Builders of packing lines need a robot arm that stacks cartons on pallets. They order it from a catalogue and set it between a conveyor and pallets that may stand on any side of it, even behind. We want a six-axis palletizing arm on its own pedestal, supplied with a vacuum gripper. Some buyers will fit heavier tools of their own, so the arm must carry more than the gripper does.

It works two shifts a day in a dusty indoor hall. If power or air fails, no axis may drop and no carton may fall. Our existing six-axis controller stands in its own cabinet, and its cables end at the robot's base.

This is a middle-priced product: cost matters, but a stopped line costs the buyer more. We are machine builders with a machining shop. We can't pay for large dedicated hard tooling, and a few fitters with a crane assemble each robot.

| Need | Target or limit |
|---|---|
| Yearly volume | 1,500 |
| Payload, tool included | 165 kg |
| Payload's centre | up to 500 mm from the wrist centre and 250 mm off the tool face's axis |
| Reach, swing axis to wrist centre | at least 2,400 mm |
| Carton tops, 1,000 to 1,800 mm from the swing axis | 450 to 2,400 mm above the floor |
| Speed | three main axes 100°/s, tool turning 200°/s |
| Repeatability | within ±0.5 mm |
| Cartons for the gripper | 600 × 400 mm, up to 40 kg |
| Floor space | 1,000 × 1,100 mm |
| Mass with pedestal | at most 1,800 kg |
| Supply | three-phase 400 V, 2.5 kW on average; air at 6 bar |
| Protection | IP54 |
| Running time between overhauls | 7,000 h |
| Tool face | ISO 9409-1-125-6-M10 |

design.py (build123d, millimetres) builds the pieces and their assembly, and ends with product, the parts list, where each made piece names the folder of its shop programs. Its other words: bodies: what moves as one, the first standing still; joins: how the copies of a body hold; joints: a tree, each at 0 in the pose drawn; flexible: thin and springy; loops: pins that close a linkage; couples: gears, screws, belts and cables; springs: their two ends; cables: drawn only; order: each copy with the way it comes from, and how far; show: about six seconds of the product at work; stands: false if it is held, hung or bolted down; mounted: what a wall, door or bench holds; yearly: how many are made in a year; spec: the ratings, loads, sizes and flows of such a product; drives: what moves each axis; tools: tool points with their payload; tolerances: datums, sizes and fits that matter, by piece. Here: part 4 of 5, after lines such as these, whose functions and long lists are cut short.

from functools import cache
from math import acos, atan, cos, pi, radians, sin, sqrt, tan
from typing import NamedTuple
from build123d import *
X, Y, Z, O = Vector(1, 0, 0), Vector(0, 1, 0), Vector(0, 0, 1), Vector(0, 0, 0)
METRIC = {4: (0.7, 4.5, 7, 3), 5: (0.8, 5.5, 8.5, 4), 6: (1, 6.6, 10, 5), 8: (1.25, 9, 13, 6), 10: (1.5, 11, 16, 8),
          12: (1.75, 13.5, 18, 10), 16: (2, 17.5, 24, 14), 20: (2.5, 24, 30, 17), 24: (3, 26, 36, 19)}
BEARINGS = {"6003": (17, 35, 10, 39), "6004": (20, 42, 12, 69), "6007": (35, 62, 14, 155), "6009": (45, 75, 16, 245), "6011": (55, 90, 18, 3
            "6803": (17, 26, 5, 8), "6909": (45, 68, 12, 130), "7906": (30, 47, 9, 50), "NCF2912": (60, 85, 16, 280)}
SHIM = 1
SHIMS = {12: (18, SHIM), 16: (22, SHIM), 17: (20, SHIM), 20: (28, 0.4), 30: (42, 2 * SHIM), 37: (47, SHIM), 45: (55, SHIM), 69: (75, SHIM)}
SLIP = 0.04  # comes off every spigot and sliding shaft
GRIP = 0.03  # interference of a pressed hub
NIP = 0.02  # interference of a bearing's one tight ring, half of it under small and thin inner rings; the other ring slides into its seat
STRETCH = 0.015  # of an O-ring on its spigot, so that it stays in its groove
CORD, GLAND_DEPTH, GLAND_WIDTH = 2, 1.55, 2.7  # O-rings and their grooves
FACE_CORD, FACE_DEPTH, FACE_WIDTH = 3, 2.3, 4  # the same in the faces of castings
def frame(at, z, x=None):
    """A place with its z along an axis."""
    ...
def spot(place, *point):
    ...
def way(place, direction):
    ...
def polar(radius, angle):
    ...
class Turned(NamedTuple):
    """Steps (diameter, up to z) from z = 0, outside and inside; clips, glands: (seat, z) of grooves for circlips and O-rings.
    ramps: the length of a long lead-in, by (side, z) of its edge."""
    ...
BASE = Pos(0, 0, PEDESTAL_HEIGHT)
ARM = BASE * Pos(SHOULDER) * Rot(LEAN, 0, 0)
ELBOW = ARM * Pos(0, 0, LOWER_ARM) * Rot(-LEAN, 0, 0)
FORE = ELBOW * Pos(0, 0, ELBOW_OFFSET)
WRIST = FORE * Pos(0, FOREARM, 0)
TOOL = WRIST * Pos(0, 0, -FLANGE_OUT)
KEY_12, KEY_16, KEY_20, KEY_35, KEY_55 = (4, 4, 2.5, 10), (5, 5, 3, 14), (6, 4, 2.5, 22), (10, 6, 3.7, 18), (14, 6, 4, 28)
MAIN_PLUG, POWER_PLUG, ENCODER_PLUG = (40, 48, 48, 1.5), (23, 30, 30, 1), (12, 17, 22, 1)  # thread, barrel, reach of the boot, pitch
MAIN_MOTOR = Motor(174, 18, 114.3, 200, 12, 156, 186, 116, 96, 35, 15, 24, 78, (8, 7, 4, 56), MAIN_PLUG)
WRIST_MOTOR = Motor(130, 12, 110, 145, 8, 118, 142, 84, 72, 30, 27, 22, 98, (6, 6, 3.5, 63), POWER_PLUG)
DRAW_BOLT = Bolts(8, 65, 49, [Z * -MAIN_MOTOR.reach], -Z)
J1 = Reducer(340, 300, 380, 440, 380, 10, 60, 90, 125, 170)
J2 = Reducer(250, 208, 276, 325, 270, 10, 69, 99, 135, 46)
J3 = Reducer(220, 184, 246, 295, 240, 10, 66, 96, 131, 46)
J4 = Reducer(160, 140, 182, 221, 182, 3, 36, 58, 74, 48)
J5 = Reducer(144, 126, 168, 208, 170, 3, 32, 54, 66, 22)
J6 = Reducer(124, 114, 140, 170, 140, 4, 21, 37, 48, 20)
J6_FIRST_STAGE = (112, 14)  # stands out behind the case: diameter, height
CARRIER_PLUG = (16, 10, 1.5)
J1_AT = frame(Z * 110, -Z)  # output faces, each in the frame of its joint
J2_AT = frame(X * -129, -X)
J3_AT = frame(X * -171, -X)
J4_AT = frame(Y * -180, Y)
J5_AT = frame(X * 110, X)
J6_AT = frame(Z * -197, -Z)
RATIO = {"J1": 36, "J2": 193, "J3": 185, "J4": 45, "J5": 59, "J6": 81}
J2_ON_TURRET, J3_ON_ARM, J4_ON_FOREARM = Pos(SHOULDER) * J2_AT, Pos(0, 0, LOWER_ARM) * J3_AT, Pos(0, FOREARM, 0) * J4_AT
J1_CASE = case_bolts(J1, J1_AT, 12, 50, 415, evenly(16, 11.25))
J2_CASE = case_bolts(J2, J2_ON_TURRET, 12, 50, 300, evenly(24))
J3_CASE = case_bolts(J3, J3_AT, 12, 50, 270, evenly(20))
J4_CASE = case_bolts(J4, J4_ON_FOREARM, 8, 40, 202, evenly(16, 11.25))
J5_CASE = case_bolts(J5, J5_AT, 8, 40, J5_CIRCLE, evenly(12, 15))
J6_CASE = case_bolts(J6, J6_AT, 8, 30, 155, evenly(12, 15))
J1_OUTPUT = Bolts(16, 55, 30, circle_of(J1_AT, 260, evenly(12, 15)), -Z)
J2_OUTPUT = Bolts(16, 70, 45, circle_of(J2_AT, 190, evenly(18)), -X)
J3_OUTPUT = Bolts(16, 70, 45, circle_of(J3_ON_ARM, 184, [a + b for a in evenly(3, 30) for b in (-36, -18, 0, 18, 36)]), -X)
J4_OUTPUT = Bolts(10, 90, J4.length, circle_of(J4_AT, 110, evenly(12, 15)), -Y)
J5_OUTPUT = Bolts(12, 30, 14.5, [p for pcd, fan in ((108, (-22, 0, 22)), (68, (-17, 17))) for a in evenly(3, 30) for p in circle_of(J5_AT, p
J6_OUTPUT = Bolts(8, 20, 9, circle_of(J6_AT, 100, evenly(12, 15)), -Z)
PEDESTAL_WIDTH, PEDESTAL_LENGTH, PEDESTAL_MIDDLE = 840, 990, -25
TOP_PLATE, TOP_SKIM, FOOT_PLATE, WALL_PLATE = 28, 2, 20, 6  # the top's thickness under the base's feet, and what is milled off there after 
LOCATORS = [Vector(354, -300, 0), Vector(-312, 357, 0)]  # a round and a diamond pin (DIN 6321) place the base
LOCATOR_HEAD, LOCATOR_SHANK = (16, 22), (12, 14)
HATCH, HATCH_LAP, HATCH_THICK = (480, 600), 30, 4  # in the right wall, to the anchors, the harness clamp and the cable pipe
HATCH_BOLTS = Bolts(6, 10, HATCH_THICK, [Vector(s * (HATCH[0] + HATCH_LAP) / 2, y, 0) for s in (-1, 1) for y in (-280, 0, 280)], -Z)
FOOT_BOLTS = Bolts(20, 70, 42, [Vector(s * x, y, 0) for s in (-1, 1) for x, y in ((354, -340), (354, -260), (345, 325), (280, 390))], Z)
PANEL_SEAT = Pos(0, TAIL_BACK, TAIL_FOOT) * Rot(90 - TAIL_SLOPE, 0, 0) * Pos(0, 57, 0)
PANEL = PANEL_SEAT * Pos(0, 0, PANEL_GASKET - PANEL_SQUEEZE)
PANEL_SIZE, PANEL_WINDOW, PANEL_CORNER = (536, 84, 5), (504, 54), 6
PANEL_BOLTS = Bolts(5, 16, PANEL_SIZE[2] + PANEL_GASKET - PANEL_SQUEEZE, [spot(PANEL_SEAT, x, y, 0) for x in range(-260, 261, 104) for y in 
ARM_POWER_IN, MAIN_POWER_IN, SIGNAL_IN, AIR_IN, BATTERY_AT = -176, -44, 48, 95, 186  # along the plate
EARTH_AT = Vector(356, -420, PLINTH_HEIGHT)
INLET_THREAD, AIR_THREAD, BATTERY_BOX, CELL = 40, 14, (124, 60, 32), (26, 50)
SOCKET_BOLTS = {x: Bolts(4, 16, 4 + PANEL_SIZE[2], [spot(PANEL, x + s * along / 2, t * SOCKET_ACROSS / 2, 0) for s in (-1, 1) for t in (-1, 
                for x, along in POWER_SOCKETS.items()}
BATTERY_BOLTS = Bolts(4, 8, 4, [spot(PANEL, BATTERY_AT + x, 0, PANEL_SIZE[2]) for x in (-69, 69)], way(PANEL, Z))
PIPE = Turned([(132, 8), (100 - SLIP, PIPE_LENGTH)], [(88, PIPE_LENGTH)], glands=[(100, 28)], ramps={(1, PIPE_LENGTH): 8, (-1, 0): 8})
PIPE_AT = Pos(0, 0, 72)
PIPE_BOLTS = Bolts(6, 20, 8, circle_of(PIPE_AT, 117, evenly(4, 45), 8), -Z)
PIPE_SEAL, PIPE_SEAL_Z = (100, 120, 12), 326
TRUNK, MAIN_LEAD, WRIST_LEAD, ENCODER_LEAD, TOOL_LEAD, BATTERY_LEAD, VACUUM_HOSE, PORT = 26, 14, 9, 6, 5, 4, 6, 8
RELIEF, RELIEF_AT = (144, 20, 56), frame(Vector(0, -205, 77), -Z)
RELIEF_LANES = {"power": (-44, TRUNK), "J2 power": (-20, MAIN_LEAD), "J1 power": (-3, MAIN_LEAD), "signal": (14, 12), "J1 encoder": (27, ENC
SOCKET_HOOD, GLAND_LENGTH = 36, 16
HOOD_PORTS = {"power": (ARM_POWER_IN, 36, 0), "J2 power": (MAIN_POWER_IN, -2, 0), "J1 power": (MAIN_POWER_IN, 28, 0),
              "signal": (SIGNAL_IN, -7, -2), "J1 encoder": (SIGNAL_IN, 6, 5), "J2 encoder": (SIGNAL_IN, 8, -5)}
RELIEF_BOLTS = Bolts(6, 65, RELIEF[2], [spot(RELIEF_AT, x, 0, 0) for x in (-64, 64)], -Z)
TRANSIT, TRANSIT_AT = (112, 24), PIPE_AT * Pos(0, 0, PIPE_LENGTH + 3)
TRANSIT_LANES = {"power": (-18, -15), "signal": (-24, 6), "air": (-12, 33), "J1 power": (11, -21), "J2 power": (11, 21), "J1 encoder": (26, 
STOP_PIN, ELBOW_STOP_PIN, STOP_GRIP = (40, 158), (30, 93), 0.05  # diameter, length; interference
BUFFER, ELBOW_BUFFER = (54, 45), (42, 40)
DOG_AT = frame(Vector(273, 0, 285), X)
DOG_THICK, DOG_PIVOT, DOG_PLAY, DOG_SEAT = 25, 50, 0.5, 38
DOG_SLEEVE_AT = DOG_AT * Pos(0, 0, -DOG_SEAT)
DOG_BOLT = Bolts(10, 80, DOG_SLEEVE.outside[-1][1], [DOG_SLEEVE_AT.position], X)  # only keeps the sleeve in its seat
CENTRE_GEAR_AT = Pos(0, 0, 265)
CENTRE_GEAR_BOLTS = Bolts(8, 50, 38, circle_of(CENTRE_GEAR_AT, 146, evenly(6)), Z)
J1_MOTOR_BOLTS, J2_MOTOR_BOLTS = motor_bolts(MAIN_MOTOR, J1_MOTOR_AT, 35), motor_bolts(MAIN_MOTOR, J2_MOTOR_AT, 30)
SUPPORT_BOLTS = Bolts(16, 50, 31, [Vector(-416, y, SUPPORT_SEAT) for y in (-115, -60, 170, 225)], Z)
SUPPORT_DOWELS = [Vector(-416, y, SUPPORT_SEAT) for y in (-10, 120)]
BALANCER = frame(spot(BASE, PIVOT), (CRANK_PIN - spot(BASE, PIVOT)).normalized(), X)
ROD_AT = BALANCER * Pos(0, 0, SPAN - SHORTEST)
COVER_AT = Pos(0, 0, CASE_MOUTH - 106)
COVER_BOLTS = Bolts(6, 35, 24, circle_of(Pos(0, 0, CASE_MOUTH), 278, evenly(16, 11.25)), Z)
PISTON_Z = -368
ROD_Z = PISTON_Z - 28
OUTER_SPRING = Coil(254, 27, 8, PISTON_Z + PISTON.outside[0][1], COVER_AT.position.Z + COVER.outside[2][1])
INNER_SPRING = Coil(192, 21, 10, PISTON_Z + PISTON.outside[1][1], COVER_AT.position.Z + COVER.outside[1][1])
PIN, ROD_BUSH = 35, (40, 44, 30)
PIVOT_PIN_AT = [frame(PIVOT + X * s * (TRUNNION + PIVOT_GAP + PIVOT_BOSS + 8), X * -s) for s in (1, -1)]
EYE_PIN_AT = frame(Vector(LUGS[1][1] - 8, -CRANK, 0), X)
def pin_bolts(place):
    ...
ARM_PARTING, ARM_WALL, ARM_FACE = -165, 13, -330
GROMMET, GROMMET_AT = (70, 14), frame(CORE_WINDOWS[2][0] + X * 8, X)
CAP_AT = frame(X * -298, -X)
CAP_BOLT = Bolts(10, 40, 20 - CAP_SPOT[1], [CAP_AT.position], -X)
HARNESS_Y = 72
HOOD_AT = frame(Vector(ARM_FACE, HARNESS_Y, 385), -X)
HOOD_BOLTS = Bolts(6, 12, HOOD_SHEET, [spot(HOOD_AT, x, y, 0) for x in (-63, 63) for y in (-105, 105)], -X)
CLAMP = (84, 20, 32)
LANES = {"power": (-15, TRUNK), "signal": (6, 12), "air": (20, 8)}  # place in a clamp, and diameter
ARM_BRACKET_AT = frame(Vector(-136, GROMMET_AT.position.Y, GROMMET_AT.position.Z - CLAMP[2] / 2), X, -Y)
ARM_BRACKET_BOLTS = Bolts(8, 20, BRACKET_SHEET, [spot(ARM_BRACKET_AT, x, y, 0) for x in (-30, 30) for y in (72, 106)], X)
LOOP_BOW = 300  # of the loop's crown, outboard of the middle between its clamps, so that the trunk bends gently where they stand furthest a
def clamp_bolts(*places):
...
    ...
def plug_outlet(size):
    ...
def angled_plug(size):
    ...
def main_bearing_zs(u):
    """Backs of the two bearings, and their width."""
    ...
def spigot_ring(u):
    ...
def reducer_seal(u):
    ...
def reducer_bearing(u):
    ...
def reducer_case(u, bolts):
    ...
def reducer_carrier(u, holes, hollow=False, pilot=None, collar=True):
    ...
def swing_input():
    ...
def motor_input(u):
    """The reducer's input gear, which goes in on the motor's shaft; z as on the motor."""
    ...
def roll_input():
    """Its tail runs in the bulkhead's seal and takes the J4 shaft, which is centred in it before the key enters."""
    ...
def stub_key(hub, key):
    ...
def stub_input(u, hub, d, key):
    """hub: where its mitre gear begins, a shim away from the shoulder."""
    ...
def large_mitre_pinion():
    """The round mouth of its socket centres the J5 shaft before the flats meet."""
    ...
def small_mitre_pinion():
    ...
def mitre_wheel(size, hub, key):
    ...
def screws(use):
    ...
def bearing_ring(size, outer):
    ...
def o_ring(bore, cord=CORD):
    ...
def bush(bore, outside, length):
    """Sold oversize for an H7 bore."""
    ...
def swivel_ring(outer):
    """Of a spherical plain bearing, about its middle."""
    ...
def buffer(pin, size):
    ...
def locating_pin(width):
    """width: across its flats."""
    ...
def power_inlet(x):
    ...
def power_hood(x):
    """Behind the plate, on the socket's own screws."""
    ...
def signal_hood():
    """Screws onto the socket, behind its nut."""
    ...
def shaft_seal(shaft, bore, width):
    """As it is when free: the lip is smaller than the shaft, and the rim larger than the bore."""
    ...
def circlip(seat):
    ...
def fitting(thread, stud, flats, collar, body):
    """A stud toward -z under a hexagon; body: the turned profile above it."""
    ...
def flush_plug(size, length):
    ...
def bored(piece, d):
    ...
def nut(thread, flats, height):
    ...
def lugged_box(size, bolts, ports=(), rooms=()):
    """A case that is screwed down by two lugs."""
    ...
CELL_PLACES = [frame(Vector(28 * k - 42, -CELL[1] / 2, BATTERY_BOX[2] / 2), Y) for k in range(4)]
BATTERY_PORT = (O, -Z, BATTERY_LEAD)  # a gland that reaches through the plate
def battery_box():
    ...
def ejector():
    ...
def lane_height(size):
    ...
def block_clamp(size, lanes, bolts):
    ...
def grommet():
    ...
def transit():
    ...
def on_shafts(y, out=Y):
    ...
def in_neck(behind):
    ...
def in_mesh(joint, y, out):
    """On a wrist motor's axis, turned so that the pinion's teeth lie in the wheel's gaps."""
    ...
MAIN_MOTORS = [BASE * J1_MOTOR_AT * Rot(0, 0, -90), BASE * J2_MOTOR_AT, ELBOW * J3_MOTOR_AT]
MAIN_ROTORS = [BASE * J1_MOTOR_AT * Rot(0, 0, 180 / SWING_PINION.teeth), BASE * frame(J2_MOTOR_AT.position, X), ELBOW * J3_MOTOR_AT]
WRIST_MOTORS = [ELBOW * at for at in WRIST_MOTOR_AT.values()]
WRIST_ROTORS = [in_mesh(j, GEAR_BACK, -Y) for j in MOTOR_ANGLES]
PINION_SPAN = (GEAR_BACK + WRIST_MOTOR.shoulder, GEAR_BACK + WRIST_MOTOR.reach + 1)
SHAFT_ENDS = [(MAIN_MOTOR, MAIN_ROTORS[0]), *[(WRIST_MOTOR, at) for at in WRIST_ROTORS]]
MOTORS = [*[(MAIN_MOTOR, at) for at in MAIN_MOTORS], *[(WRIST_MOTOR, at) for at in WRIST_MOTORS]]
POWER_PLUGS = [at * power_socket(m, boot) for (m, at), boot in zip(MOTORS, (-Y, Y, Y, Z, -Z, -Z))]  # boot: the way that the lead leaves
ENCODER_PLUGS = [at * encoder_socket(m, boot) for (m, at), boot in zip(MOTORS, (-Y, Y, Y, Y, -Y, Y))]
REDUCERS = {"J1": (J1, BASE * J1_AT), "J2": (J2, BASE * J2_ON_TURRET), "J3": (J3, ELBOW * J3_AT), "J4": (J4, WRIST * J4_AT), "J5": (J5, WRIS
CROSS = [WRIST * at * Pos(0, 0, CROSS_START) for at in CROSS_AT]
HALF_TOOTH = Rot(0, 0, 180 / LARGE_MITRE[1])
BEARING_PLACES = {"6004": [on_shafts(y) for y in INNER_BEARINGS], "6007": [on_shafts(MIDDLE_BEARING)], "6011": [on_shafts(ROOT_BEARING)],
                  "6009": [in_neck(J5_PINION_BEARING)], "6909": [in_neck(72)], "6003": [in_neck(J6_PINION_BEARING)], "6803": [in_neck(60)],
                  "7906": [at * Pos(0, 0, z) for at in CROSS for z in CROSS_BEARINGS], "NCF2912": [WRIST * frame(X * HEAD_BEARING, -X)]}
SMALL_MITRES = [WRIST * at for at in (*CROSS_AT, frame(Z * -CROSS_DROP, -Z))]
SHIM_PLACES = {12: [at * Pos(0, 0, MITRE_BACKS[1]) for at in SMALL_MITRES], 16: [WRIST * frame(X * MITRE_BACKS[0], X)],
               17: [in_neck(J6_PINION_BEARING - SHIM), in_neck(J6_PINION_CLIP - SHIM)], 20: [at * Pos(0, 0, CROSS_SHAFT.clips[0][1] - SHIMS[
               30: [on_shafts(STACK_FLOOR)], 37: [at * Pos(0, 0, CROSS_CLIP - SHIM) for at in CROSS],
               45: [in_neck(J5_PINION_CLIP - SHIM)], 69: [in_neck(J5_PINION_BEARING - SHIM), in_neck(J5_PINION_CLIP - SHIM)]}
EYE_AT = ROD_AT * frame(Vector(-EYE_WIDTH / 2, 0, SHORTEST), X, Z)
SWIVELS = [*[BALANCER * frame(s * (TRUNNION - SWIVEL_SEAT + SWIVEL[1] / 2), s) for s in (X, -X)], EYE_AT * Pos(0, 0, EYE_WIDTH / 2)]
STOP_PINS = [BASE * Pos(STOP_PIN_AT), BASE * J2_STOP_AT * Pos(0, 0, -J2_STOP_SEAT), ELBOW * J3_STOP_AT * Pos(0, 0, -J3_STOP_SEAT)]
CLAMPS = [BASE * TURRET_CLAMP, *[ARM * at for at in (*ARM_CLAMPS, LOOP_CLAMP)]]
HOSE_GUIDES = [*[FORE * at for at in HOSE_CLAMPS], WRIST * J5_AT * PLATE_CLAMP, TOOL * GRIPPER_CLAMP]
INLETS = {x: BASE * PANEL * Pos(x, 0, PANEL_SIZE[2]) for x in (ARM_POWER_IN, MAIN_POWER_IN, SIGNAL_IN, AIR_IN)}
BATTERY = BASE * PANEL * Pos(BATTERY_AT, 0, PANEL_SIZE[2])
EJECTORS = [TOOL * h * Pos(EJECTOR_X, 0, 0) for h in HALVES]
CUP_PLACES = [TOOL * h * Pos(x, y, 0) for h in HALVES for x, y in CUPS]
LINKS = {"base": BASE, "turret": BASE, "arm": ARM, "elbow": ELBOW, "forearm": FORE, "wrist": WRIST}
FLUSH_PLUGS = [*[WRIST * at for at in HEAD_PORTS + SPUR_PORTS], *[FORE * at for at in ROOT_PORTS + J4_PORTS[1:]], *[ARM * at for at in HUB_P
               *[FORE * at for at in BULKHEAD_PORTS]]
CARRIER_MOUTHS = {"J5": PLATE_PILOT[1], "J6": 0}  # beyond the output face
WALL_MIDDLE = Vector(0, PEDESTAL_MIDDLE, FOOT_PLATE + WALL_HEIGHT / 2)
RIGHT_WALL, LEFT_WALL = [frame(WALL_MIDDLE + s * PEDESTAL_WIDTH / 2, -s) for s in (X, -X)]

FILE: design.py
SCREWS = {
    "Foot": [(BASE, FOOT_BOLTS)],
    "Panel": [(BASE, PANEL_BOLTS)],
    "Battery": [(BASE, BATTERY_BOLTS)],
    "Pipe": [(BASE, PIPE_BOLTS)],
    "Centre gear": [(BASE, CENTRE_GEAR_BOLTS)],
    "J1 case": [(BASE, J1_CASE)],
    "J2 case": [(BASE, J2_CASE)],
    "J3 case": [(ELBOW, J3_CASE)],
    "J4 case": [(FORE, J4_CASE)],
    "J5 case": [(WRIST, J5_CASE)],
    "J6 case": [(WRIST, J6_CASE)],
    "J1 output": [(BASE, J1_OUTPUT)],
    "J2 output": [(ARM, J2_OUTPUT)],
    "J3 output": [(ARM, J3_OUTPUT)],
    "J4 output": [(WRIST, J4_OUTPUT)],
    "J5 output": [(WRIST, J5_OUTPUT)],
    "J6 output": [(WRIST, J6_OUTPUT)],
    "J1 motor": [(BASE, J1_MOTOR_BOLTS)],
    "J2 motor": [(BASE, J2_MOTOR_BOLTS)],
    "J3 motor": [(ELBOW, J3_MOTOR_BOLTS)],
    "Wrist motor": [(ELBOW, WRIST_MOTOR_BOLTS)],
    "Support": [(BASE, SUPPORT_BOLTS)],
    "Balancer cover": [(BALANCER, COVER_BOLTS)],
    "Pivot pin": [(BASE, pin_bolts(at)) for at in PIVOT_PIN_AT],
    "Eye pin": [(ARM, pin_bolts(EYE_PIN_AT))],
    "Cap": [(ARM, CAP_BOLT)],
    "Harness cover": [(ARM, HOOD_BOLTS)],
    "Clamp": [(at, clamp_bolts(Pos())) for at in CLAMPS],
    "Socket": [(BASE, bolts) for bolts in SOCKET_BOLTS.values()],
    "Thread-locked pinion": [(at, shaft_end_bolt(m)) for m, at in SHAFT_ENDS],
    "Thread-locked draw": [(at, DRAW_BOLT) for at in MAIN_ROTORS[1:]],
    "Connector box": [(ELBOW, JUNCTION_BOLTS)],
    "Forearm": [(FORE, FOREARM_BOLTS)],
    "Side plate": [(WRIST, PLATE_BOLTS)],
    "Gear cover": [(WRIST, LID_BOLTS)],
    "Gripper": [(TOOL, GRIPPER_BOLTS)],
    "Thread-locked ejector": [(TOOL, EJECTOR_BOLTS)],
    "Hose clamp": [(at, HOSE_CLAMP_BOLT) for at in HOSE_GUIDES],
    "Dog": [(BASE, DOG_BOLT)],
    "Relief clamp": [(BASE, RELIEF_BOLTS)],
    "Arm bracket": [(ARM, ARM_BRACKET_BOLTS)],
    "Elbow clamp": [(ELBOW, ELBOW_CLAMP_BOLTS)],
    "Hatch": [(RIGHT_WALL, HATCH_BOLTS)],
}


def placed(places, piece):
    return [at * piece for at in places]


def rings(size, outer):
    return placed(BEARING_PLACES[size], bearing_ring(size, outer))


def shims(bore):
    outside, thick = SHIMS[bore]
    return placed(SHIM_PLACES[bore], sleeve(bore + 0.1, outside - 0.1, thick))


def face_seal(link, name):
    gland = GLANDS[name]
    return link * frame(gland.at - gland.out * FACE_DEPTH / 2, gland.out) * o_ring(gland.bore, FACE_CORD)


def main_bearings(joint):
    unit, at = REDUCERS[joint]
    return placed([at * Pos(0, 0, z) for z in main_bearing_zs(unit)[:2]], reducer_bearing(unit))


if __name__ == "__main__":
    assembly = Compound(children=[
        Pos(0, PEDESTAL_MIDDLE, 0) * make_pedestal_foot(),  # Pedestal foot-1
        LEFT_WALL * make_pedestal_side(),  # Pedestal side-1
        RIGHT_WALL * make_pedestal_access_side(),  # Pedestal access side-1
        RIGHT_WALL * Pos(0, 0, -HATCH_THICK) * make_pedestal_hatch(),  # Pedestal hatch-1
        *placed([frame(WALL_MIDDLE + s * PEDESTAL_LENGTH / 2, -s) for s in (Y, -Y)], make_pedestal_end()),  # Pedestal end
        BASE * Pos(0, 0, -TOP_PLATE) * make_pedestal_top(),  # Pedestal top-1
        BASE * make_base(),  # Base-1
        BASE * PANEL * make_connector_plate(),  # Connector plate-1
        BASE * PANEL_SEAT * make_panel_gasket(),  # Panel gasket-1
        BASE * PIPE_AT * make_cable_pipe(),  # Cable pipe-1
        BASE * CENTRE_GEAR_AT * make_centre_gear(),  # Centre gear-1
        MAIN_ROTORS[0] * Pos(0, 0, -MAIN_MOTOR.reach - 1) * make_swing_pinion(),  # Swing pinion-1
        BASE * make_turret(),  # Turret-1
        BASE * DOG_AT * Pos(0, 0, DOG_PLAY / 2) * make_stop_dog(),  # Stop dog-1
        BASE * DOG_SLEEVE_AT * make_dog_sleeve(),  # Dog sleeve-1
        *placed(STOP_PINS[:2], make_stop_pin()),  # Stop pin
        STOP_PINS[2] * make_elbow_stop_pin(),  # Elbow stop pin-1
        BASE * make_balancer_support(),  # Balancer support-1
        BALANCER * make_balancer_case(),  # Balancer case-1
        BALANCER * COVER_AT * make_balancer_cover(),  # Balancer cover-1
        ROD_AT * Pos(0, 0, PISTON_Z) * make_balancer_piston(),  # Balancer piston-1
        ROD_AT * Pos(0, 0, ROD_Z) * make_balancer_rod(),  # Balancer rod-1
        ROD_AT * Pos(0, 0, OUTER_SPRING.foot) * make_outer_spring(),  # Outer spring-1
        ROD_AT * Pos(0, 0, INNER_SPRING.foot) * make_inner_spring(),  # Inner spring-1
        EYE_AT * make_rod_eye(),  # Rod eye-1
        *placed([BASE * at for at in PIVOT_PIN_AT], make_pivot_pin()),  # Pivot pin
        ARM * EYE_PIN_AT * make_eye_pin(),  # Eye pin-1
        ARM * make_lower_arm(),  # Lower arm-1
        ARM * CAP_AT * make_shoulder_cap(),  # Shoulder cap-1
        ARM * HOOD_AT * make_harness_cover(),  # Harness cover-1
        ARM * ARM_BRACKET_AT * make_arm_harness_bracket(),  # Arm harness bracket-1
        ELBOW * ELBOW_BRACKET_AT * make_elbow_harness_bracket(),  # Elbow harness bracket-1
        ELBOW * make_elbow_housing(),  # Elbow housing-1
        in_mesh("J4", PINION_SPAN[1], -Y) * make_end_pinion(),  # End pinion-1
        in_mesh("J5", PINION_SPAN[0], Y) * make_middle_pinion(),  # Middle pinion-1
        in_mesh("J6", PINION_SPAN[0], Y) * make_rear_pinion(),  # Rear pinion-1
        on_shafts(ROOT_BEARING - J4_WHEEL.blank.outside[-1][1]) * make_j4_wheel(),  # J4 wheel-1
        on_shafts(MIDDLE_BEARING, -Y) * make_wheel_spacer(),  # Wheel spacer-1
        on_shafts(MIDDLE_BEARING - WHEEL_SPACER.outside[0][1], -Y) * make_j5_wheel(),  # J5 wheel-1
        on_shafts(INNER_BEARINGS[0] + BEARINGS["6004"][2]) * make_j6_wheel(),  # J6 wheel-1
        on_shafts(J4_SHAFT.start) * make_j4_shaft(),  # J4 shaft-1
        on_shafts(J5_SHAFT.start) * make_j5_shaft(),  # J5 shaft-1
        on_shafts(J6_SHAFT.start) * make_j6_shaft(),  # J6 shaft-1
        FORE * make_forearm(),  # Forearm-1
        WRIST * make_wrist_body(),  # Wrist body-1
        WRIST * make_wrist_head(),  # Wrist head-1
        WRIST * J5_AT * make_side_plate(),  # Side plate-1
        WRIST * frame(X * (HEAD_LEFT - GASKET), X) * make_cover_gasket(),  # Cover gasket-1
        WRIST * Pos(-GASKET, 0, 0) * make_gear_cover(),  # Gear cover-1
        *placed(CROSS, make_cross_shaft()),  # Cross shaft
        *placed([at * Pos(0, 0, CROSS_CLIP - SHIM) for at in CROSS], make_cross_spacer()),  # Cross spacer
        CROSS[0] * Pos(0, 0, CROSS_GEAR_Z) * make_upper_gear(),  # Upper gear-1
        CROSS[1] * Pos(0, 0, CROSS_GEAR_Z) * make_lower_gear(),  # Lower gear-1
        in_neck(84) * make_j5_spacer(),  # J5 spacer-1
        in_neck(J6_PINION_SEAT + 0.1) * make_j6_spacer(),  # J6 spacer-1
        WRIST * TOOL_FLANGE_AT * make_tool_flange(),  # Tool flange-1
        TOOL * make_gripper_plate(),  # Gripper plate-1
        TOOL * Pos(0, 0, -5.2) * make_centring_ring(),  # Centring ring-1
        *placed(MAIN_MOTORS, motor_housing(MAIN_MOTOR)),  # Main motor housing
        *placed(MAIN_MOTORS, motor_stator(MAIN_MOTOR)),  # Main motor stator
        *placed(MAIN_MOTORS, motor_brake(MAIN_MOTOR)),  # Main motor brake
        *placed(MAIN_MOTORS, motor_encoder(MAIN_MOTOR)),  # Main motor encoder
        *placed(MAIN_MOTORS, motor_cap(MAIN_MOTOR)),  # Main motor cap
        *cap_screws(MAIN_MOTOR, MAIN_MOTORS),  # Main motor cap screw
        *placed(MAIN_MOTORS, encoder_board(MAIN_MOTOR)),  # Main motor encoder board
        *placed(MAIN_ROTORS, motor_rotor(MAIN_MOTOR)),  # Main motor rotor
        *placed([p for at in MAIN_MOTORS for p in motor_bearing_places(MAIN_MOTOR, at)], motor_bearing(MAIN_MOTOR)),  # Main motor bearing
        *placed(WRIST_MOTORS, motor_housing(WRIST_MOTOR)),  # Wrist motor housing
        *placed(WRIST_MOTORS, motor_stator(WRIST_MOTOR)),  # Wrist motor stator
        *placed(WRIST_MOTORS, motor_brake(WRIST_MOTOR)),  # Wrist motor brake
        *placed(WRIST_MOTORS, motor_encoder(WRIST_MOTOR)),  # Wrist motor encoder
        *placed(WRIST_MOTORS, motor_cap(WRIST_MOTOR)),  # Wrist motor cap
        *cap_screws(WRIST_MOTOR, WRIST_MOTORS),  # Wrist motor cap screw
        *placed(WRIST_MOTORS, encoder_board(WRIST_MOTOR)),  # Wrist motor encoder board
        *placed(WRIST_ROTORS, motor_rotor(WRIST_MOTOR)),  # Wrist motor rotor
        *placed([p for at in WRIST_MOTORS for p in motor_bearing_places(WRIST_MOTOR, at)], motor_bearing(WRIST_MOTOR)),  # Wrist motor bearing
        *placed([at * Pos(0, 0, GLAND_DEPTH / 2) for at in MAIN_MOTORS], o_ring(face_ring(MAIN_MOTOR))),  # Main motor O-ring

        *placed([at * Pos(0, 0, GLAND_DEPTH / 2) for at in WRIST_MOTORS], o_ring(face_ring(WRIST_MOTOR))),  # Wrist motor O-ring
        *placed(POWER_PLUGS[:3], angled_plug(MAIN_PLUG)),  # Main power plug
        *placed(POWER_PLUGS[3:], angled_plug(POWER_PLUG)),  # Power plug
        *placed(ENCODER_PLUGS, angled_plug(ENCODER_PLUG)),  # Encoder plug
        BASE * J1_AT * reducer_case(J1, J1_CASE.seen_from(J1_AT)),  # J1 reducer case-1
        BASE * J2_ON_TURRET * reducer_case(J2, J2_CASE.seen_from(J2_ON_TURRET)),  # J2 reducer case-1
        ELBOW * J3_AT * reducer_case(J3, J3_CASE.seen_from(J3_AT)),  # J3 reducer case-1
        WRIST * J4_AT * reducer_case(J4, J4_CASE.seen_from(J4_ON_FOREARM)),  # J4 reducer case-1
        WRIST * J5_AT * reducer_case(J5, J5_CASE.seen_from(J5_AT)),  # J5 reducer case-1
        WRIST * J6_AT * reducer_case(J6, J6_CASE.seen_from(J6_AT)),  # J6 reducer case-1
        BASE * J1_AT * reducer_carrier(J1, J1_OUTPUT.seen_from(J1_AT).tapped(), True),  # J1 reducer carrier-1
        ARM * J2_AT * reducer_carrier(J2, J2_OUTPUT.seen_from(J2_AT).tapped(), True, collar=False),  # J2 reducer carrier-1
        ARM * J3_ON_ARM * reducer_carrier(J3, J3_OUTPUT.seen_from(J3_ON_ARM).tapped(), True, collar=False),  # J3 reducer carrier-1
        WRIST * J4_AT * reducer_carrier(J4, J4_OUTPUT.seen_from(J4_AT).clear(), True, sleeve(66, 75 - SLIP, -J4_AT.position.Y - J5_PINION_CLIP - 0.05)),  # J4 reducer carrier-1
        WRIST * J5_AT * reducer_carrier(J5, J5_OUTPUT.seen_from(J5_AT).tapped(), False, Pos(0, 0, -1) * turned(Turned([(PLATE_PILOT[0] - SLIP, PLATE_PILOT[1] + 1)]))),  # J5 reducer carrier-1
        WRIST * J6_AT * reducer_carrier(J6, J6_OUTPUT.seen_from(J6_AT).tapped(), False, sleeve(J6.input + 0.1, *J6_FIRST_STAGE, -J6.length - J6_FIRST_STAGE[1])),  # J6 reducer carrier-1
        BASE * J1_AT * swing_input(),  # J1 reducer input-1
        MAIN_ROTORS[1] * motor_input(J2),  # J2 reducer input-1
        MAIN_ROTORS[2] * motor_input(J3),  # J3 reducer input-1
        WRIST * J4_AT * roll_input(),  # J4 reducer input-1
        WRIST * J5_AT * HALF_TOOTH * stub_input(J5, J5_HUB, 16, KEY_16),  # J5 reducer input-1
        WRIST * J6_AT * stub_input(J6, J6_HUB, 12, KEY_12),  # J6 reducer input-1
        *main_bearings("J1"),  # J1 main bearing
        REDUCERS["J1"][1] * reducer_seal(J1),  # J1 lip seal-1
        REDUCERS["J1"][1] * Pos(0, 0, -J1.back - 5) * o_ring(spigot_ring(J1)),  # J1 O-ring-1
        *main_bearings("J2"),  # J2 main bearing
        REDUCERS["J2"][1] * reducer_seal(J2),  # J2 lip seal-1
        REDUCERS["J2"][1] * Pos(0, 0, -J2.back - 5) * o_ring(spigot_ring(J2)),  # J2 O-ring-1
        *main_bearings("J3"),  # J3 main bearing
        REDUCERS["J3"][1] * reducer_seal(J3),  # J3 lip seal-1
        REDUCERS["J3"][1] * Pos(0, 0, -J3.back - 5) * o_ring(spigot_ring(J3)),  # J3 O-ring-1
        *main_bearings("J4"),  # J4 main bearing
        REDUCERS["J4"][1] * reducer_seal(J4),  # J4 lip seal-1
        REDUCERS["J4"][1] * Pos(0, 0, -J4.back - 5) * o_ring(spigot_ring(J4)),  # J4 O-ring-1
        *main_bearings("J5"),  # J5 main bearing
        REDUCERS["J5"][1] * reducer_seal(J5),  # J5 lip seal-1
        REDUCERS["J5"][1] * Pos(0, 0, -J5.back - 5) * o_ring(spigot_ring(J5)),  # J5 O-ring-1
        *main_bearings("J6"),  # J6 main bearing
        REDUCERS["J6"][1] * reducer_seal(J6),  # J6 lip seal-1
        REDUCERS["J6"][1] * Pos(0, 0, -J6.back - 5) * o_ring(spigot_ring(J6)),  # J6 O-ring-1
        in_neck(0) * large_mitre_pinion(),  # J5 mitre pinion-1
        WRIST * frame(O, X) * HALF_TOOTH * mitre_wheel(LARGE_MITRE, [(26, 38), (18, 38), (18, MITRE_BACKS[0]), (8 - GRIP / 2, MITRE_BACKS[0])], KEY_16),  # J5 mitre gear-1
        in_neck(0) * small_mitre_pinion(),  # J6 mitre pinion-1
        *placed(SMALL_MITRES, mitre_wheel(SMALL_MITRE, [(16.5, 23.5), (10, 23.5), (10, MITRE_BACKS[1]), (6 - GRIP / 2, MITRE_BACKS[1])], KEY_12)),  # J6 mitre gear
        *rings("6004", False),  # Bearing 6004 inner ring
        *rings("6004", True),  # Bearing 6004 outer ring
        *rings("6007", False),  # Bearing 6007 inner ring
        *rings("6007", True),  # Bearing 6007 outer ring
        *rings("6009", False),  # Bearing 6009 inner ring
        *rings("6009", True),  # Bearing 6009 outer ring
        *rings("6011", False),  # Bearing 6011 inner ring
        *rings("6011", True),  # Bearing 6011 outer ring
        *rings("6803", False),  # Bearing 6803 inner ring
        *rings("6803", True),  # Bearing 6803 outer ring
        *rings("6003", False),  # Bearing 6003 inner ring
        *rings("6003", True),  # Bearing 6003 outer ring
        *rings("7906", False),  # Bearing 7906 inner ring
        *rings("7906", True),  # Bearing 7906 outer ring
        *rings("6909", False),  # Bearing 6909 inner ring
        *rings("6909", True),  # Bearing 6909 outer ring
        *rings("NCF2912", False),  # Bearing NCF2912 inner ring
        *rings("NCF2912", True),  # Bearing NCF2912 outer ring
        *shims(12),  # Shim 12
        *shims(16),  # Shim 16
        *shims(17),  # Shim 17
        *shims(20),  # Shim 20
        *shims(30),  # Shim 30
        *shims(37),  # Shim 37
        *shims(45),  # Shim 45
        *shims(69),  # Shim 69
        in_neck(J6_PINION_CLIP) * circlip(17),  # Circlip 17-1
        *placed([at * Pos(0, 0, CROSS_SHAFT.clips[0][1]) for at in CROSS], circlip(20)),  # Circlip 20
        in_neck(J5_PINION_CLIP) * circlip(45),  # Circlip 45-1
        *placed([at * Pos(0, 0, CROSS_CLIP) for at in CROSS], circlip(47)),  # Circlip 47
        EYE_AT * Pos(EYE_GROOVE.at) * circlip(55),  # Circlip 55-1
        WRIST * frame(X * (HEAD_BEARING - BEARINGS["NCF2912"][2]), -X) * circlip(85),  # Circlip 85-1
        *placed([*[at * Pos(0, 0, CROSS_KEYS[0]) for at in CROSS], WRIST * J6_AT * Pos(0, 0, stub_key(J6_HUB, KEY_12))], key_bar(KEY_12, 12, 0, 0.02)),  # Key 4
        WRIST * J5_AT * HALF_TOOTH * Pos(0, 0, stub_key(J5_HUB, KEY_16)) * key_bar(KEY_16, 16, 0, 0.02),  # Key 5-1
        *placed([*[at * Pos(0, 0, CROSS_KEYS[1]) for at in CROSS], on_shafts(*J6_SHAFT.keys)], key_bar(KEY_20, J6_SHAFT.outside, 0, 0.02)),  # Key 6
        on_shafts(*J5_SHAFT.keys) * key_bar(KEY_35, J5_SHAFT.outside, 0, 0.02),  # Key 10-1
        *placed(map(on_shafts, J4_SHAFT.keys), key_bar(KEY_55, J4_SHAFT.outside, 0, 0.02)),  # Key 14
        *placed([at * Pos(0, 0, -m.reach - 3.5) for m, at in SHAFT_ENDS], sleeve(8.4, 32, 2.5)),  # Pinion washer
        BASE * Pos(0, 0, PIPE_SEAL_Z) * shaft_seal(*PIPE_SEAL),  # Pipe seal-1
        on_shafts(BULKHEAD, -Y) * shaft_seal(*INPUT_SEAL),  # J4 input seal-1
        on_shafts(J4_SHAFT.end + SOCKET_PLAY) * shaft_seal(*TUBE_SEAL),  # J5 shaft seal-1
        WRIST * frame(X * LEG_INSIDE, -X) * shaft_seal(*HEAD_SEAL),  # Head seal-1
        *placed([FORE * frame(p, -Y) for p in FOREARM_BOLTS.heads()], sleeve(*ROOT_WASHER)),  # Forearm washer
        *placed(SWIVELS, swivel_ring(False)),  # Spherical bearing inner ring
        *placed(SWIVELS, swivel_ring(True)),  # Spherical bearing outer ring
        *placed([BALANCER * COVER_AT * Pos(0, 0, z) for z in (1, 115)], bush(*ROD_BUSH)),  # Rod bush
        ROD_AT * frame(Z * PISTON_Z, -Z) * nut(24, 36, 21.5),  # Piston nut-1
        BASE * Pos(LOCATORS[0]) * locating_pin(LOCATOR_HEAD[0]),  # Round locating pin-1
        BASE * frame(LOCATORS[1], Z, LOCATORS[0] - LOCATORS[1]) * locating_pin(12.5),  # Diamond locating pin-1
        STOP_PINS[1] * buffer(STOP_PIN, BUFFER),  # Stop buffer-1
        STOP_PINS[2] * buffer(ELBOW_STOP_PIN, ELBOW_BUFFER),  # Elbow stop buffer-1
        *placed([*[BASE * Pos(p - Z * 10) for p in SUPPORT_DOWELS], TOOL * Pos(TOOL_DOWEL - Z * 10)], turned(Turned([(10 + NIP / 2, 20)]))),  # Dowel
        *placed([WRIST * frame(p - X * PLATE_DOWEL[1] / 2, X) for p in PLATE_DOWELS], turned(Turned([(PLATE_DOWEL[0] + NIP / 2, PLATE_DOWEL[1])]))),  # Side plate dowel
        *placed([LINKS[link] * at for link, places in NIPPLES.items() for at in places], fitting(6, 5, 7, 3, [(2.2, 4), (2.2, 7), (3.25, 8.5), (2, 11), (0, 11)])),  # Grease nipple
        *placed([LINKS[link] * at for link, places in PLUGS.items() for at in places], fitting(6, 6, 10, 4, [(0, 1)])),  # Grease plug
        *placed(FLUSH_PLUGS, flush_plug(8, 10)),  # Flush plug
        *placed([REDUCERS[joint][1] * Pos(0, 0, z) for joint, z in CARRIER_MOUTHS.items()], flush_plug(*CARRIER_PLUG[:2])),  # Carrier plug
        face_seal(BASE, "J1"),  # J1 face O-ring-1
        face_seal(ARM, "J2"),  # J2 face O-ring-1
        face_seal(ARM, "J3"),  # J3 face O-ring-1
        face_seal(ELBOW, "Forearm"),  # Forearm face O-ring-1
        face_seal(WRIST, "J4"),  # J4 face O-ring-1
        BASE * PIPE_AT * Pos(0, 0, PIPE.glands[0][1] + GLAND_WIDTH / 2) * o_ring(ring_for(PIPE_SEAL[0])),  # Pipe O-ring-1
        on_shafts(ROOT_BEARING, -Y) * circlip(90),  # Circlip 90-1
        BASE * Pos(EARTH_AT) * fitting(8, 12, 17, 5, [(8, 5), (8, 8), (6.5, 8), (6.5, 14), (4, 14), (4, 18), (0, 18)]),  # Earth terminal-1
        BASE * RELIEF_AT * block_clamp(RELIEF, RELIEF_LANES.values(), RELIEF_BOLTS.seen_from(RELIEF_AT)),  # Strain relief clamp-1
        INLETS[ARM_POWER_IN] * power_inlet(ARM_POWER_IN),  # Arm power socket-1
        INLETS[MAIN_POWER_IN] * power_inlet(MAIN_POWER_IN),  # Main power socket-1
        BASE * PANEL * Pos(ARM_POWER_IN, 0, 0) * power_hood(ARM_POWER_IN),  # Arm power hood-1
        BASE * PANEL * Pos(MAIN_POWER_IN, 0, 0) * power_hood(MAIN_POWER_IN),  # Main power hood-1
        BASE * PANEL * Pos(SIGNAL_IN, 0, 0) * signal_hood(),  # Signal hood-1
        INLETS[SIGNAL_IN] * fitting(INLET_THREAD, 16, 46, 5, [(21, 5), (21, 26), (18, 26), (18, 12), (0, 12)]),  # Base socket-1
        INLETS[SIGNAL_IN] * Pos(0, 0, -PANEL_SIZE[2] - 5) * nut(INLET_THREAD, 46, 5),  # Socket nut-1
        INLETS[AIR_IN] * bored(fitting(AIR_THREAD, 16, 19, 5, [(7, 16), (0, 16)]), 8),  # Air inlet-1
        INLETS[AIR_IN] * Pos(0, 0, -PANEL_SIZE[2] - 5) * nut(AIR_THREAD, 19, 5),  # Air inlet nut-1
        BATTERY * battery_box(),  # Battery box-1
        *placed([BATTERY * at for at in CELL_PLACES], sleeve(0, *CELL)),  # Backup cell
        ELBOW * JUNCTION_AT * lugged_box(JUNCTION, JUNCTION_BOLTS.seen_from(JUNCTION_AT), JUNCTION_PORTS.values()),  # Elbow connector box-1
        *placed(CLAMPS, block_clamp(CLAMP, LANES.values(), clamp_bolts(Pos()))),  # Cable clamp
        *placed(HOSE_GUIDES, block_clamp(HOSE_CLAMP, HOSE_LANES.values(), HOSE_CLAMP_BOLT)),  # Hose clamp
        ARM * GROMMET_AT * grommet(),  # Harness grommet-1
        BASE * TRANSIT_AT * transit(),  # Transit clamp-1
        ELBOW * ELBOW_CLAMP_AT * block_clamp(ELBOW_CLAMP, ELBOW_LANES.values(), ELBOW_CLAMP_BOLTS.seen_from(ELBOW_CLAMP_AT)),  # Elbow cable clamp-1
        *placed(EJECTORS, ejector()),  # Vacuum ejector
        EJECTORS[1] * AIR_MOUTHS[1] * Pos(0, 0, -PLUG_STEM) * turned(Turned([(LANES["air"][1], PLUG_STEM), (10, PLUG_STEM + 12)])),  # Blanking plug-1
        *placed(CUP_PLACES, bored(fitting(CUP_THREAD, 6, 14, 6, [(6, 6), (6, 18), (0, 18)]), 6)),  # Hose fitting
        *placed([at * frame(Z * -GRIPPER_THICK, -Z) for at in CUP_PLACES],
                bored(fitting(CUP_THREAD, 7, 17, 5, [(12, 5), (CUP / 2 - 6, 13), (22, 20), (CUP / 2, 33), (CUP / 2 - 3, 33), (17, 21), (0, 21)]), 5)),  # Suction cup
        *screws("Foot"),  # Foot screw
        *screws("Panel"),  # Panel screw
        *screws("Battery"),  # Battery screw
        *screws("Pipe"),  # Pipe screw
        *screws("Centre gear"),  # Centre gear screw
        *screws("J1 case"),  # J1 case screw
        *screws("J2 case"),  # J2 case screw
        *screws("J3 case"),  # J3 case screw
        *screws("J4 case"),  # J4 case screw
        *screws("J5 case"),  # J5 case screw
        *screws("J6 case"),  # J6 case screw
        *screws("J1 output"),  # J1 output screw
        *screws("J2 output"),  # J2 output screw
        *screws("J3 output"),  # J3 output screw
        *screws("J4 output"),  # J4 output screw
        *screws("J5 output"),  # J5 output screw
        *screws("J6 output"),  # J6 output screw
        *screws("J1 motor"),  # J1 motor screw
        *screws("J2 motor"),  # J2 motor screw
        *screws("J3 motor"),  # J3 motor screw
        *screws("Wrist motor"),  # Wrist motor screw
        *screws("Support"),  # Support screw
        *screws("Balancer cover"),  # Balancer cover screw
        *screws("Pivot pin"),  # Pivot pin screw
        *screws("Eye pin"),  # Eye pin screw
        *screws("Cap"),  # Cap screw
        *screws("Harness cover"),  # Harness cover screw
        *screws("Clamp"),  # Clamp screw
        *screws("Socket"),  # Socket screw
        *screws("Thread-locked pinion"),  # Thread-locked pinion screw
        *screws("Thread-locked draw"),  # Thread-locked draw screw
        *screws("Connector box"),  # Connector box screw
        *screws("Forearm"),  # Forearm screw
        *screws("Side plate"),  # Side plate screw
        *screws("Gear cover"),  # Gear cover screw
        *screws("Gripper"),  # Gripper screw
        *screws("Thread-locked ejector"),  # Thread-locked ejector screw
        *screws("Hose clamp"),  # Hose clamp screw
        *screws("Dog"),  # Dog screw
        *screws("Relief clamp"),  # Relief clamp screw
        *screws("Arm bracket"),  # Arm bracket screw
        *screws("Elbow clamp"),  # Elbow clamp screw
        *screws("Hatch"),  # Hatch screw
    ])


# ================================================================ product
def made(name, material, finish, **more):
    return {name: {"folder": name.lower().replace(" ", "_"), "material": material, "finish": finish, **more}}


def bought(name, sold_as, material, finish, grams, **more):
    return {name: {"bought": sold_as, "material": material, "finish": finish, "grams": grams, **more}}


def stretched_ring(seat):
    return {"bought": f"O-ring {round(ring_for(seat) / (1 + STRETCH))} x {CORD}, NBR 70", "material": "rubber NBR", "finish": "black rubber"}


def thread(male, d, pitch, z0, z1, place=Pos()):
    return {"male": male, "d": d, "pitch": pitch, "from": spot(place, 0, 0, z0), "to": spot(place, 0, 0, z1)}


def threads_for(bolts):
    return [thread(False, bolts.size, METRIC[bolts.size][0], 0, -bolts.tapped().tap, frame(p, bolts.out)) for p in bolts.at]


def plugged_carrier(joint, bolts):
    size, length, pitch = CARRIER_PLUG
    return [*threads_for(bolts), thread(False, size, pitch, CARRIER_MOUTHS[joint], CARRIER_MOUTHS[joint] - length)]


def of(name, *numbers):
    return [f"{name}-{n}" for n in numbers]


def one(*names):
    return [f"{name}-1" for name in names]


def every(name, count):
    return of(name, *range(1, count + 1))


def screw_copies(*uses):
    return [c for use in uses for c in every(f"{use} screw", sum(len(b.at) for _, b in SCREWS[use]))]


def motor_frame(kind, n):
    return [f"{kind} motor {part}-{n}" for part in ("housing", "stator", "brake", "encoder", "encoder board", "cap")] + of(f"{kind} motor cap screw", *range(4 * n - 3, 4 * n + 1))


def motor_bearings(kind, n):
    return of(f"{kind} motor bearing", 2 * n - 1, 2 * n)


def plugs(*numbers):
    return [f"Main power plug-{n}" if n < 4 else f"Power plug-{n - 3}" for n in numbers] + of("Encoder plug", *numbers)


def case_of(joint):
    return one(f"{joint} O-ring", f"{joint} reducer case", f"{joint} lip seal") + every(f"{joint} main bearing", 2)


def inner(size, *numbers):
    return of(f"Bearing {size} inner ring", *numbers or [1])


def outer(size, *numbers):
    return of(f"Bearing {size} outer ring", *numbers or [1])


def bearing(size, n=1):
    return inner(size, n) + outer(size, n)


def swivel(n):
    return [f"Spherical bearing {ring} ring-{n}" for ring in ("inner", "outer")]


def motor_pieces(kind, m, sold_as, kilos):
    parts = [("housing", "aluminium", BLACK, 220, [thread(True, m.plug[0], m.plug[3], 0, SOCKET_HEIGHT, power_socket(m)), *threads_for(cap_bolts(m))]),
             ("stator", "copper", "copper", 380, []), ("cap screw", "steel", "blackened steel", 2 / kilos, [thread(True, 4, METRIC[4][0], 0, -cap_bolts(m).length)]),
             ("rotor", "steel", "steel", 280, threads_for(shaft_end_bolt(m))), ("brake", "steel", "blackened steel", 85, []), ("bearing", "steel", "steel", 7, []),
             ("encoder", "aluminium", "aluminium", 13, []), ("encoder board", "FR4", "green plastic", 2, []),
             ("cap", "PA6-GF30", "#e0202a plastic", 6, [thread(True, ENCODER_PLUG[0], 1, 0, SOCKET_HEIGHT, encoder_socket(m))])]  # grams in each kilogram
    return {k: v for part, material, finish, share, t in parts for k, v in bought(f"{kind} motor {part}", sold_as, material, finish, share * kilos, threads=t).items()}


def reducer_pieces(joint, sold_as, kilos, input_grams, finish, output=(), gear=()):
    name = f"{sold_as}, ratio {RATIO[joint]}, with angular contact main bearings"
    unit = REDUCERS[joint][0]
    bearing_grams = round(0.0055 * (unit.carrier ** 2 - unit.core ** 2) * main_bearing_zs(unit)[2])
    return (bought(f"{joint} reducer case", name, "steel", finish, round(330 * kilos))
            | bought(f"{joint} reducer carrier", name, "steel", "blackened steel", round(668 * kilos) - 2 * bearing_grams - input_grams, threads=output)
            | bought(f"{joint} reducer input", name, "steel", "steel", input_grams, threads=gear) | bought(f"{joint} main bearing", name, "steel", "steel", bearing_grams)
            | bought(f"{joint} lip seal", name, "rubber NBR", "black rubber", round(2 * kilos)))


def hinge(name, on, moves, place, axis, **more):
    return {"name": name, "type": "hinge", "on": on, "moves": moves, "at": place.position, "axis": axis, **more}


def shaft(name, on, place, axis):
    return hinge(name, on, name, place, axis)


def geared(follows, drive, ratio, *between):
    return {"follows": follows, "drive": drive, "ratio": ratio, "between": between}


def reduced(follows, joint, sign=1):
    return geared(follows, joint, sign * RATIO[joint], *one(f"{joint} reducer input", f"{joint} reducer carrier")) | {"unit": True}


def joined(how, host, *copies):
    return [[c, host, how] for c in copies]


def put(copies, side=None, travel=100):
    copies = [copies] if isinstance(copies, str) else copies
    return {"put": copies} | ({"from": side, "travel": travel} if side is not None else {})


def screw_in(use, pattern=0):
    place, b = SCREWS[use][pattern]
    return put(screw_copies(use)[pattern * len(b.at):][:len(b.at)], way(place, b.out), b.length + 5)


def singly(step):
    return [step | {"put": [copy]} for copy in step["put"]]


def group(name, steps, side, travel):
    return [{"group": name, "steps": steps}, put("@" + name, side, travel)]


def fit_motor(kind, n, out, *steps):
    motor = motor_frame(kind, n) + motor_bearings(kind, n) + of(f"{kind} motor rotor", n)
    return group(f"{kind} motor {n}", [put(motor), put(f"{kind} motor O-ring-{n}", -out), *steps], out, 250)


def motor_with_pinion(kind, n, pinion, end, out):
    return fit_motor(kind, n, out, put(pinion, -out), put(f"Pinion washer-{end + 1}", -out), screw_in("Thread-locked pinion", end))


def motor_with_input(n):
    return fit_motor("Main", n, X, put(f"J{n} reducer input-1", -X), screw_in("Thread-locked draw", n - 2))


def fit_reducer(joint, side, travel, *steps, with_input=True):
    ring, *unit = case_of(joint) + one(f"{joint} reducer carrier") + one(f"{joint} reducer input") * with_input
    return group(f"{joint} reducer", [put(unit), put(ring, way(REDUCERS[joint][1], -Z)), *steps], side, travel)


def cross_cartridge(n):
    return [*group(f"cross shaft {n}", [put(f"Cross shaft-{n}"), put(bearing("7906", 2 * n - 1), -X), put(bearing("7906", 2 * n), -X),
                                        put(f"Shim 12-{n}", X), put(of("Key 4", n) + of("Key 6", n), way(CROSS[n - 1], X), 30), put(f"J6 mitre gear-{n}", X)], -X, 120),
            put(f"Shim 37-{n}", -X), put(f"Circlip 47-{n}", -X), put(f"Cross spacer-{n}", -X)]


def close_bores(datums, *bores, pins=0.07):
    """bores: a point on the axis, and the diameter; pins: the position zone of pin holes."""
    return {"general": "ISO 2768-mK", "datums": datums, "features": [{"at": at, "d": d, "size": "H7", "position": pins if d < 20 else 0.1} for at, d in bores]}


def via(body, place, point, direction):
    return [body, spot(place, point), way(place, Vector(direction).normalized())]


def cable(d, finish, *through):
    return {"d": d, "finish": finish, "through": through}


YELLOW, GREY, BLACK = "#f7c400 paint", "#424242 paint", "#1c1c1e paint"
IRON, ALLOY, MILD, GEAR_STEEL, SHAFT_STEEL = "ductile iron", "aluminium A356", "mild steel S235", "case-hardening steel 16MnCr5", "alloy steel 42CrMo4"
SIDE_WALLS = one("Pedestal side", "Pedestal access side")
ALONG = way(BALANCER, Z)
BEHIND = way(PANEL, Z)
STAGE = {joint: -wheel / pinion for joint, (pinion, wheel) in TEETH.items()}


def up_the_pipe(name):
    """From its hood behind the connector plate through the clamp in the base, and up the cable pipe, where it twists with J1, to the clamp in the turret."""
    inlet, u, v = HOOD_PORTS.get(name, (AIR_IN, 0, 0))
    lane, (x, y) = RELIEF_LANES[name][0], TRANSIT_LANES[name]
    return [via("base", BASE * PANEL, (inlet + u, v, -11 if name == "air" else -SOCKET_HOOD - GLAND_LENGTH), -Z), *through_clamp("base", BASE * RELIEF_AT, (lane, 0, lane_height(RELIEF)), -1),
            via("base", BASE, ((x + lane) / 2, y - 84, 4 - y), (x - lane, 150, 0)), via("base", BASE, (x, y, 88 - y), Z),
            *[via("turret", BASE * TRANSIT_AT, (x, y, z), Z) for z in (0, TRANSIT[1])]]


def into_plug(n, power):
    place = POWER_PLUGS[n - 1] * plug_outlet(MOTORS[n - 1][0].plug) if power else ENCODER_PLUGS[n - 1] * plug_outlet(ENCODER_PLUG)
    return via("turret" if n < 3 else "forearm", place, O, -Z)


def at_port(body, place, port, leaving=1):
    at, out, _ = port
    return via(body, place, Vector(at) + out * PORT, out * leaving)


def at_box(name, leaving=1):
    return at_port("forearm", ELBOW * JUNCTION_AT, JUNCTION_PORTS[name], leaving)


def through_clamp(body, place, lane, toward):
    return [via(body, place, Vector(lane) + Y * y * toward, Y * toward) for y in (-12, 12)]


def elbow_loop(name):
    """From the clamp on the lower arm's bracket, in a free bow, through the clamp on the elbow."""
    lower = through_clamp("lower arm", CLAMPS[3], (LANES[name][0], 0, CLAMP[2] / 2), -1)
    upper = through_clamp("forearm", ELBOW * ELBOW_CLAMP_AT, (ELBOW_LANES[name][0], 0, lane_height(ELBOW_CLAMP)), 1)
    start, end = lower[-1][1], upper[0][1]
    return [*lower, via("lower arm", Pos(), (start + end) / 2 + X * LOOP_BOW, (0, end.Y - start.Y, end.Z - start.Z)), *upper]

def trunk(name):
    """Over the turret, in a loop round the shoulder, up the lower arm, along its bracket, and in a second loop from clamp to clamp to the elbow connector box."""
    x, d = LANES[name]
    lane, outside = (x, 0, CLAMP[2] / 2), ARM_FACE - CLAMP[2] / 2
    if name == "air":
        up_the_arm = [*through_clamp("lower arm", CLAMPS[2], lane, -1), via("lower arm", ARM, (-332, 145, 625), (0.4, 1, 0.4)), via("lower arm", ARM, (-260, 168, 640), X),
                      via("lower arm", ARM, (-140, 167, 655), (1, -0.1, 0))]
    else:
        up_the_arm = [via("lower arm", ARM, (outside, HARNESS_Y + x, 260), Z), via("lower arm", ARM, (-322, HARNESS_Y + x, 319), (1, 0, 1)),
                      via("lower arm", ARM, (-258, 50 + x, 566), Z), via("lower arm", ARM * GROMMET_AT, (x, 0, -8), Z), via("lower arm", ARM * GROMMET_AT, (x, 0, 20), Z)]
    u, v = TRANSIT_LANES[name]
    return cable(d, "black rubber", *up_the_pipe(name), via("turret", BASE, (u - 84, 1.2 * v + 16, 460), (-1, 0.2, 0)), *through_clamp("turret", CLAMPS[0], lane, 1),
                 via("turret", BASE, (-340, 385 + x, 415 - x), (-0.1, 1, 1)), via("lower arm", ARM, (-350, 125 + x, -20), Z),
                 *through_clamp("lower arm", CLAMPS[1], lane, -1), *up_the_arm, *elbow_loop(name), at_box(name, -1))


def motor_lead(n, power, *through):
    start = [at_box(f"J{n} {'power' if power else 'encoder'}")] if n > 2 else []
    return cable((MAIN_LEAD if n < 4 else WRIST_LEAD) if power else ENCODER_LEAD, "black rubber", *start, *through, into_plug(n, power))


def coiled(body, place, beyond, start):
    """A recoiling length, wound left-handed round the place's z. beyond: degrees past its whole turns; start: along z."""
    r, turns, pitch = RECOIL
    return [via(body, place, (*polar(r, -a), start + pitch * a / 360), (*polar(2 * pi * r, -a - 90), pitch)) for a in range(0, 360 * turns + beyond + 1, 45)]


def tool_line(name):
    """Along the forearm to the gripper. Clamps on the head and the gripper part it into two coiled lengths, one for J4 and J5 and one for J6."""
    x, d = HOSE_LANES[name]
    beside = 0 if name == "air" else RECOIL[2] / 2
    first, second, head, gripper = [through_clamp(body, at, (x, 0, HOSE_CLAMP[2] / 2), 1) for body, at in zip(("forearm", "forearm", "head", "flange"), HOSE_GUIDES)]
    return cable(d, "black rubber", at_box(f"tool {name}"), *first, *second, *coiled("forearm", WRIST_RECOIL, 135, beside), *head,
                 *coiled("flange", TOOL_RECOIL, 180, -beside), *gripper, at_port("flange", EJECTORS[0], SUPPLY_PORTS[name][0], -1))


def ejector_link(name, finish):
    x, d = HOSE_LANES[name]
    behind = [via("flange", TOOL, (s * 128, x / 2 - 107, 12), -X) for s in (1, -1)]
    return cable(d, finish, at_port("flange", EJECTORS[0], SUPPLY_PORTS[name][1]), *behind, at_port("flange", EJECTORS[1], SUPPLY_PORTS[name][0], -1))


def vacuum_hose(source, port, cup):
    start, end = spot(source, port[0]), spot(cup, 0, 0, 18)
    return cable(VACUUM_HOSE, "#3f97e6 plastic", at_port("flange", source, port), via("flange", Pos(), (start + end) / 2 + Z * 58, (end.X - start.X, end.Y - start.Y, 0)), via("flange", Pos(), end, -Z))


CABLES = [
    motor_lead(1, True, *up_the_pipe("J1 power"), via("turret", BASE, (38, -14, 425), (1, -0.1, 0.9)), via("turret", BASE, (62, -62, 480), (0, -1, 0.6))),
    motor_lead(2, True, *up_the_pipe("J2 power"), via("turret", BASE, (38, 14, 425), (1, 0.1, 0.9)), via("turret", BASE, (68, 70, 485), (0.3, 1, 0.6))),
    motor_lead(1, False, *up_the_pipe("J1 encoder"), via("turret", BASE, (62, -6, 425), (0.5, 0, 1)), via("turret", BASE, (66, -25, 510), (0.1, -0.6, 1))),
    motor_lead(2, False, *up_the_pipe("J2 encoder"), via("turret", BASE, (62, 6, 425), (0.5, 0, 1)), via("turret", BASE, (70, 55, 530), (0.3, 1, 0.6)),
               via("turret", BASE, (215, 135, 580), (1, 0.7, 0.2))),
    *[trunk(name) for name in LANES],
    cable(BATTERY_LEAD, "black rubber", at_port("base", BATTERY, BATTERY_PORT), via("base", BATTERY, (-50, 16, -75), (-1, 0, -0.3)), via("base", INLETS[SIGNAL_IN], (24, 18, -85), -X),
          via("base", BASE * PANEL, (SIGNAL_IN - 3, 11, -SOCKET_HOOD - GLAND_LENGTH), Z)),
    motor_lead(3, True), motor_lead(3, False), motor_lead(5, True), motor_lead(6, True),
    motor_lead(4, True, via("forearm", ELBOW, (178, -90, 135), -Y), via("forearm", ELBOW, (100, -165, 105), -X), via("forearm", ELBOW, (-30, -165, 160), (-1, 0, 1.2))),
    motor_lead(4, False, via("forearm", ELBOW, (160, -100, 223), -Y), via("forearm", ELBOW, (120, -142, 224), -X)),
    motor_lead(5, False, via("forearm", ELBOW, (132, -90, 234), -Y)),
    motor_lead(6, False, via("forearm", ELBOW, (130, -92, 210), -Y)),
    tool_line("air"), tool_line("signal"), ejector_link("air", "#3f97e6 plastic"), ejector_link("signal", "black rubber"),
    *[vacuum_hose(at, port, CUP_PLACES[len(CUPS) * half + k]) for half, at in enumerate(EJECTORS) for k, port in enumerate(VACUUM_PORTS)],
]

product = {
    "name": "Six-axis palletizing industrial robot arm, 165 kg",
    "yearly": 1500,
    "pieces": {
        **made("Pedestal foot", MILD, GREY), **made("Pedestal side", MILD, GREY), **made("Pedestal end", MILD, GREY), **made("Pedestal top", MILD, GREY),
        **made("Pedestal access side", MILD, GREY), **made("Pedestal hatch", MILD, GREY),
        **made("Base", "cast iron", GREY), **made("Connector plate", MILD, GREY), **made("Panel gasket", "rubber NBR", "black rubber"), **made("Cable pipe", "steel C45", "steel"),
        **made("Centre gear", GEAR_STEEL, "steel"), **made("Swing pinion", GEAR_STEEL, "steel"), **made("Turret", IRON, YELLOW),
        **made("Stop dog", "wear steel 450 HB", "blackened steel"), **made("Dog sleeve", SHAFT_STEEL, "blackened steel"),
        **made("Stop pin", SHAFT_STEEL, "blackened steel"), **made("Elbow stop pin", SHAFT_STEEL, "blackened steel"),
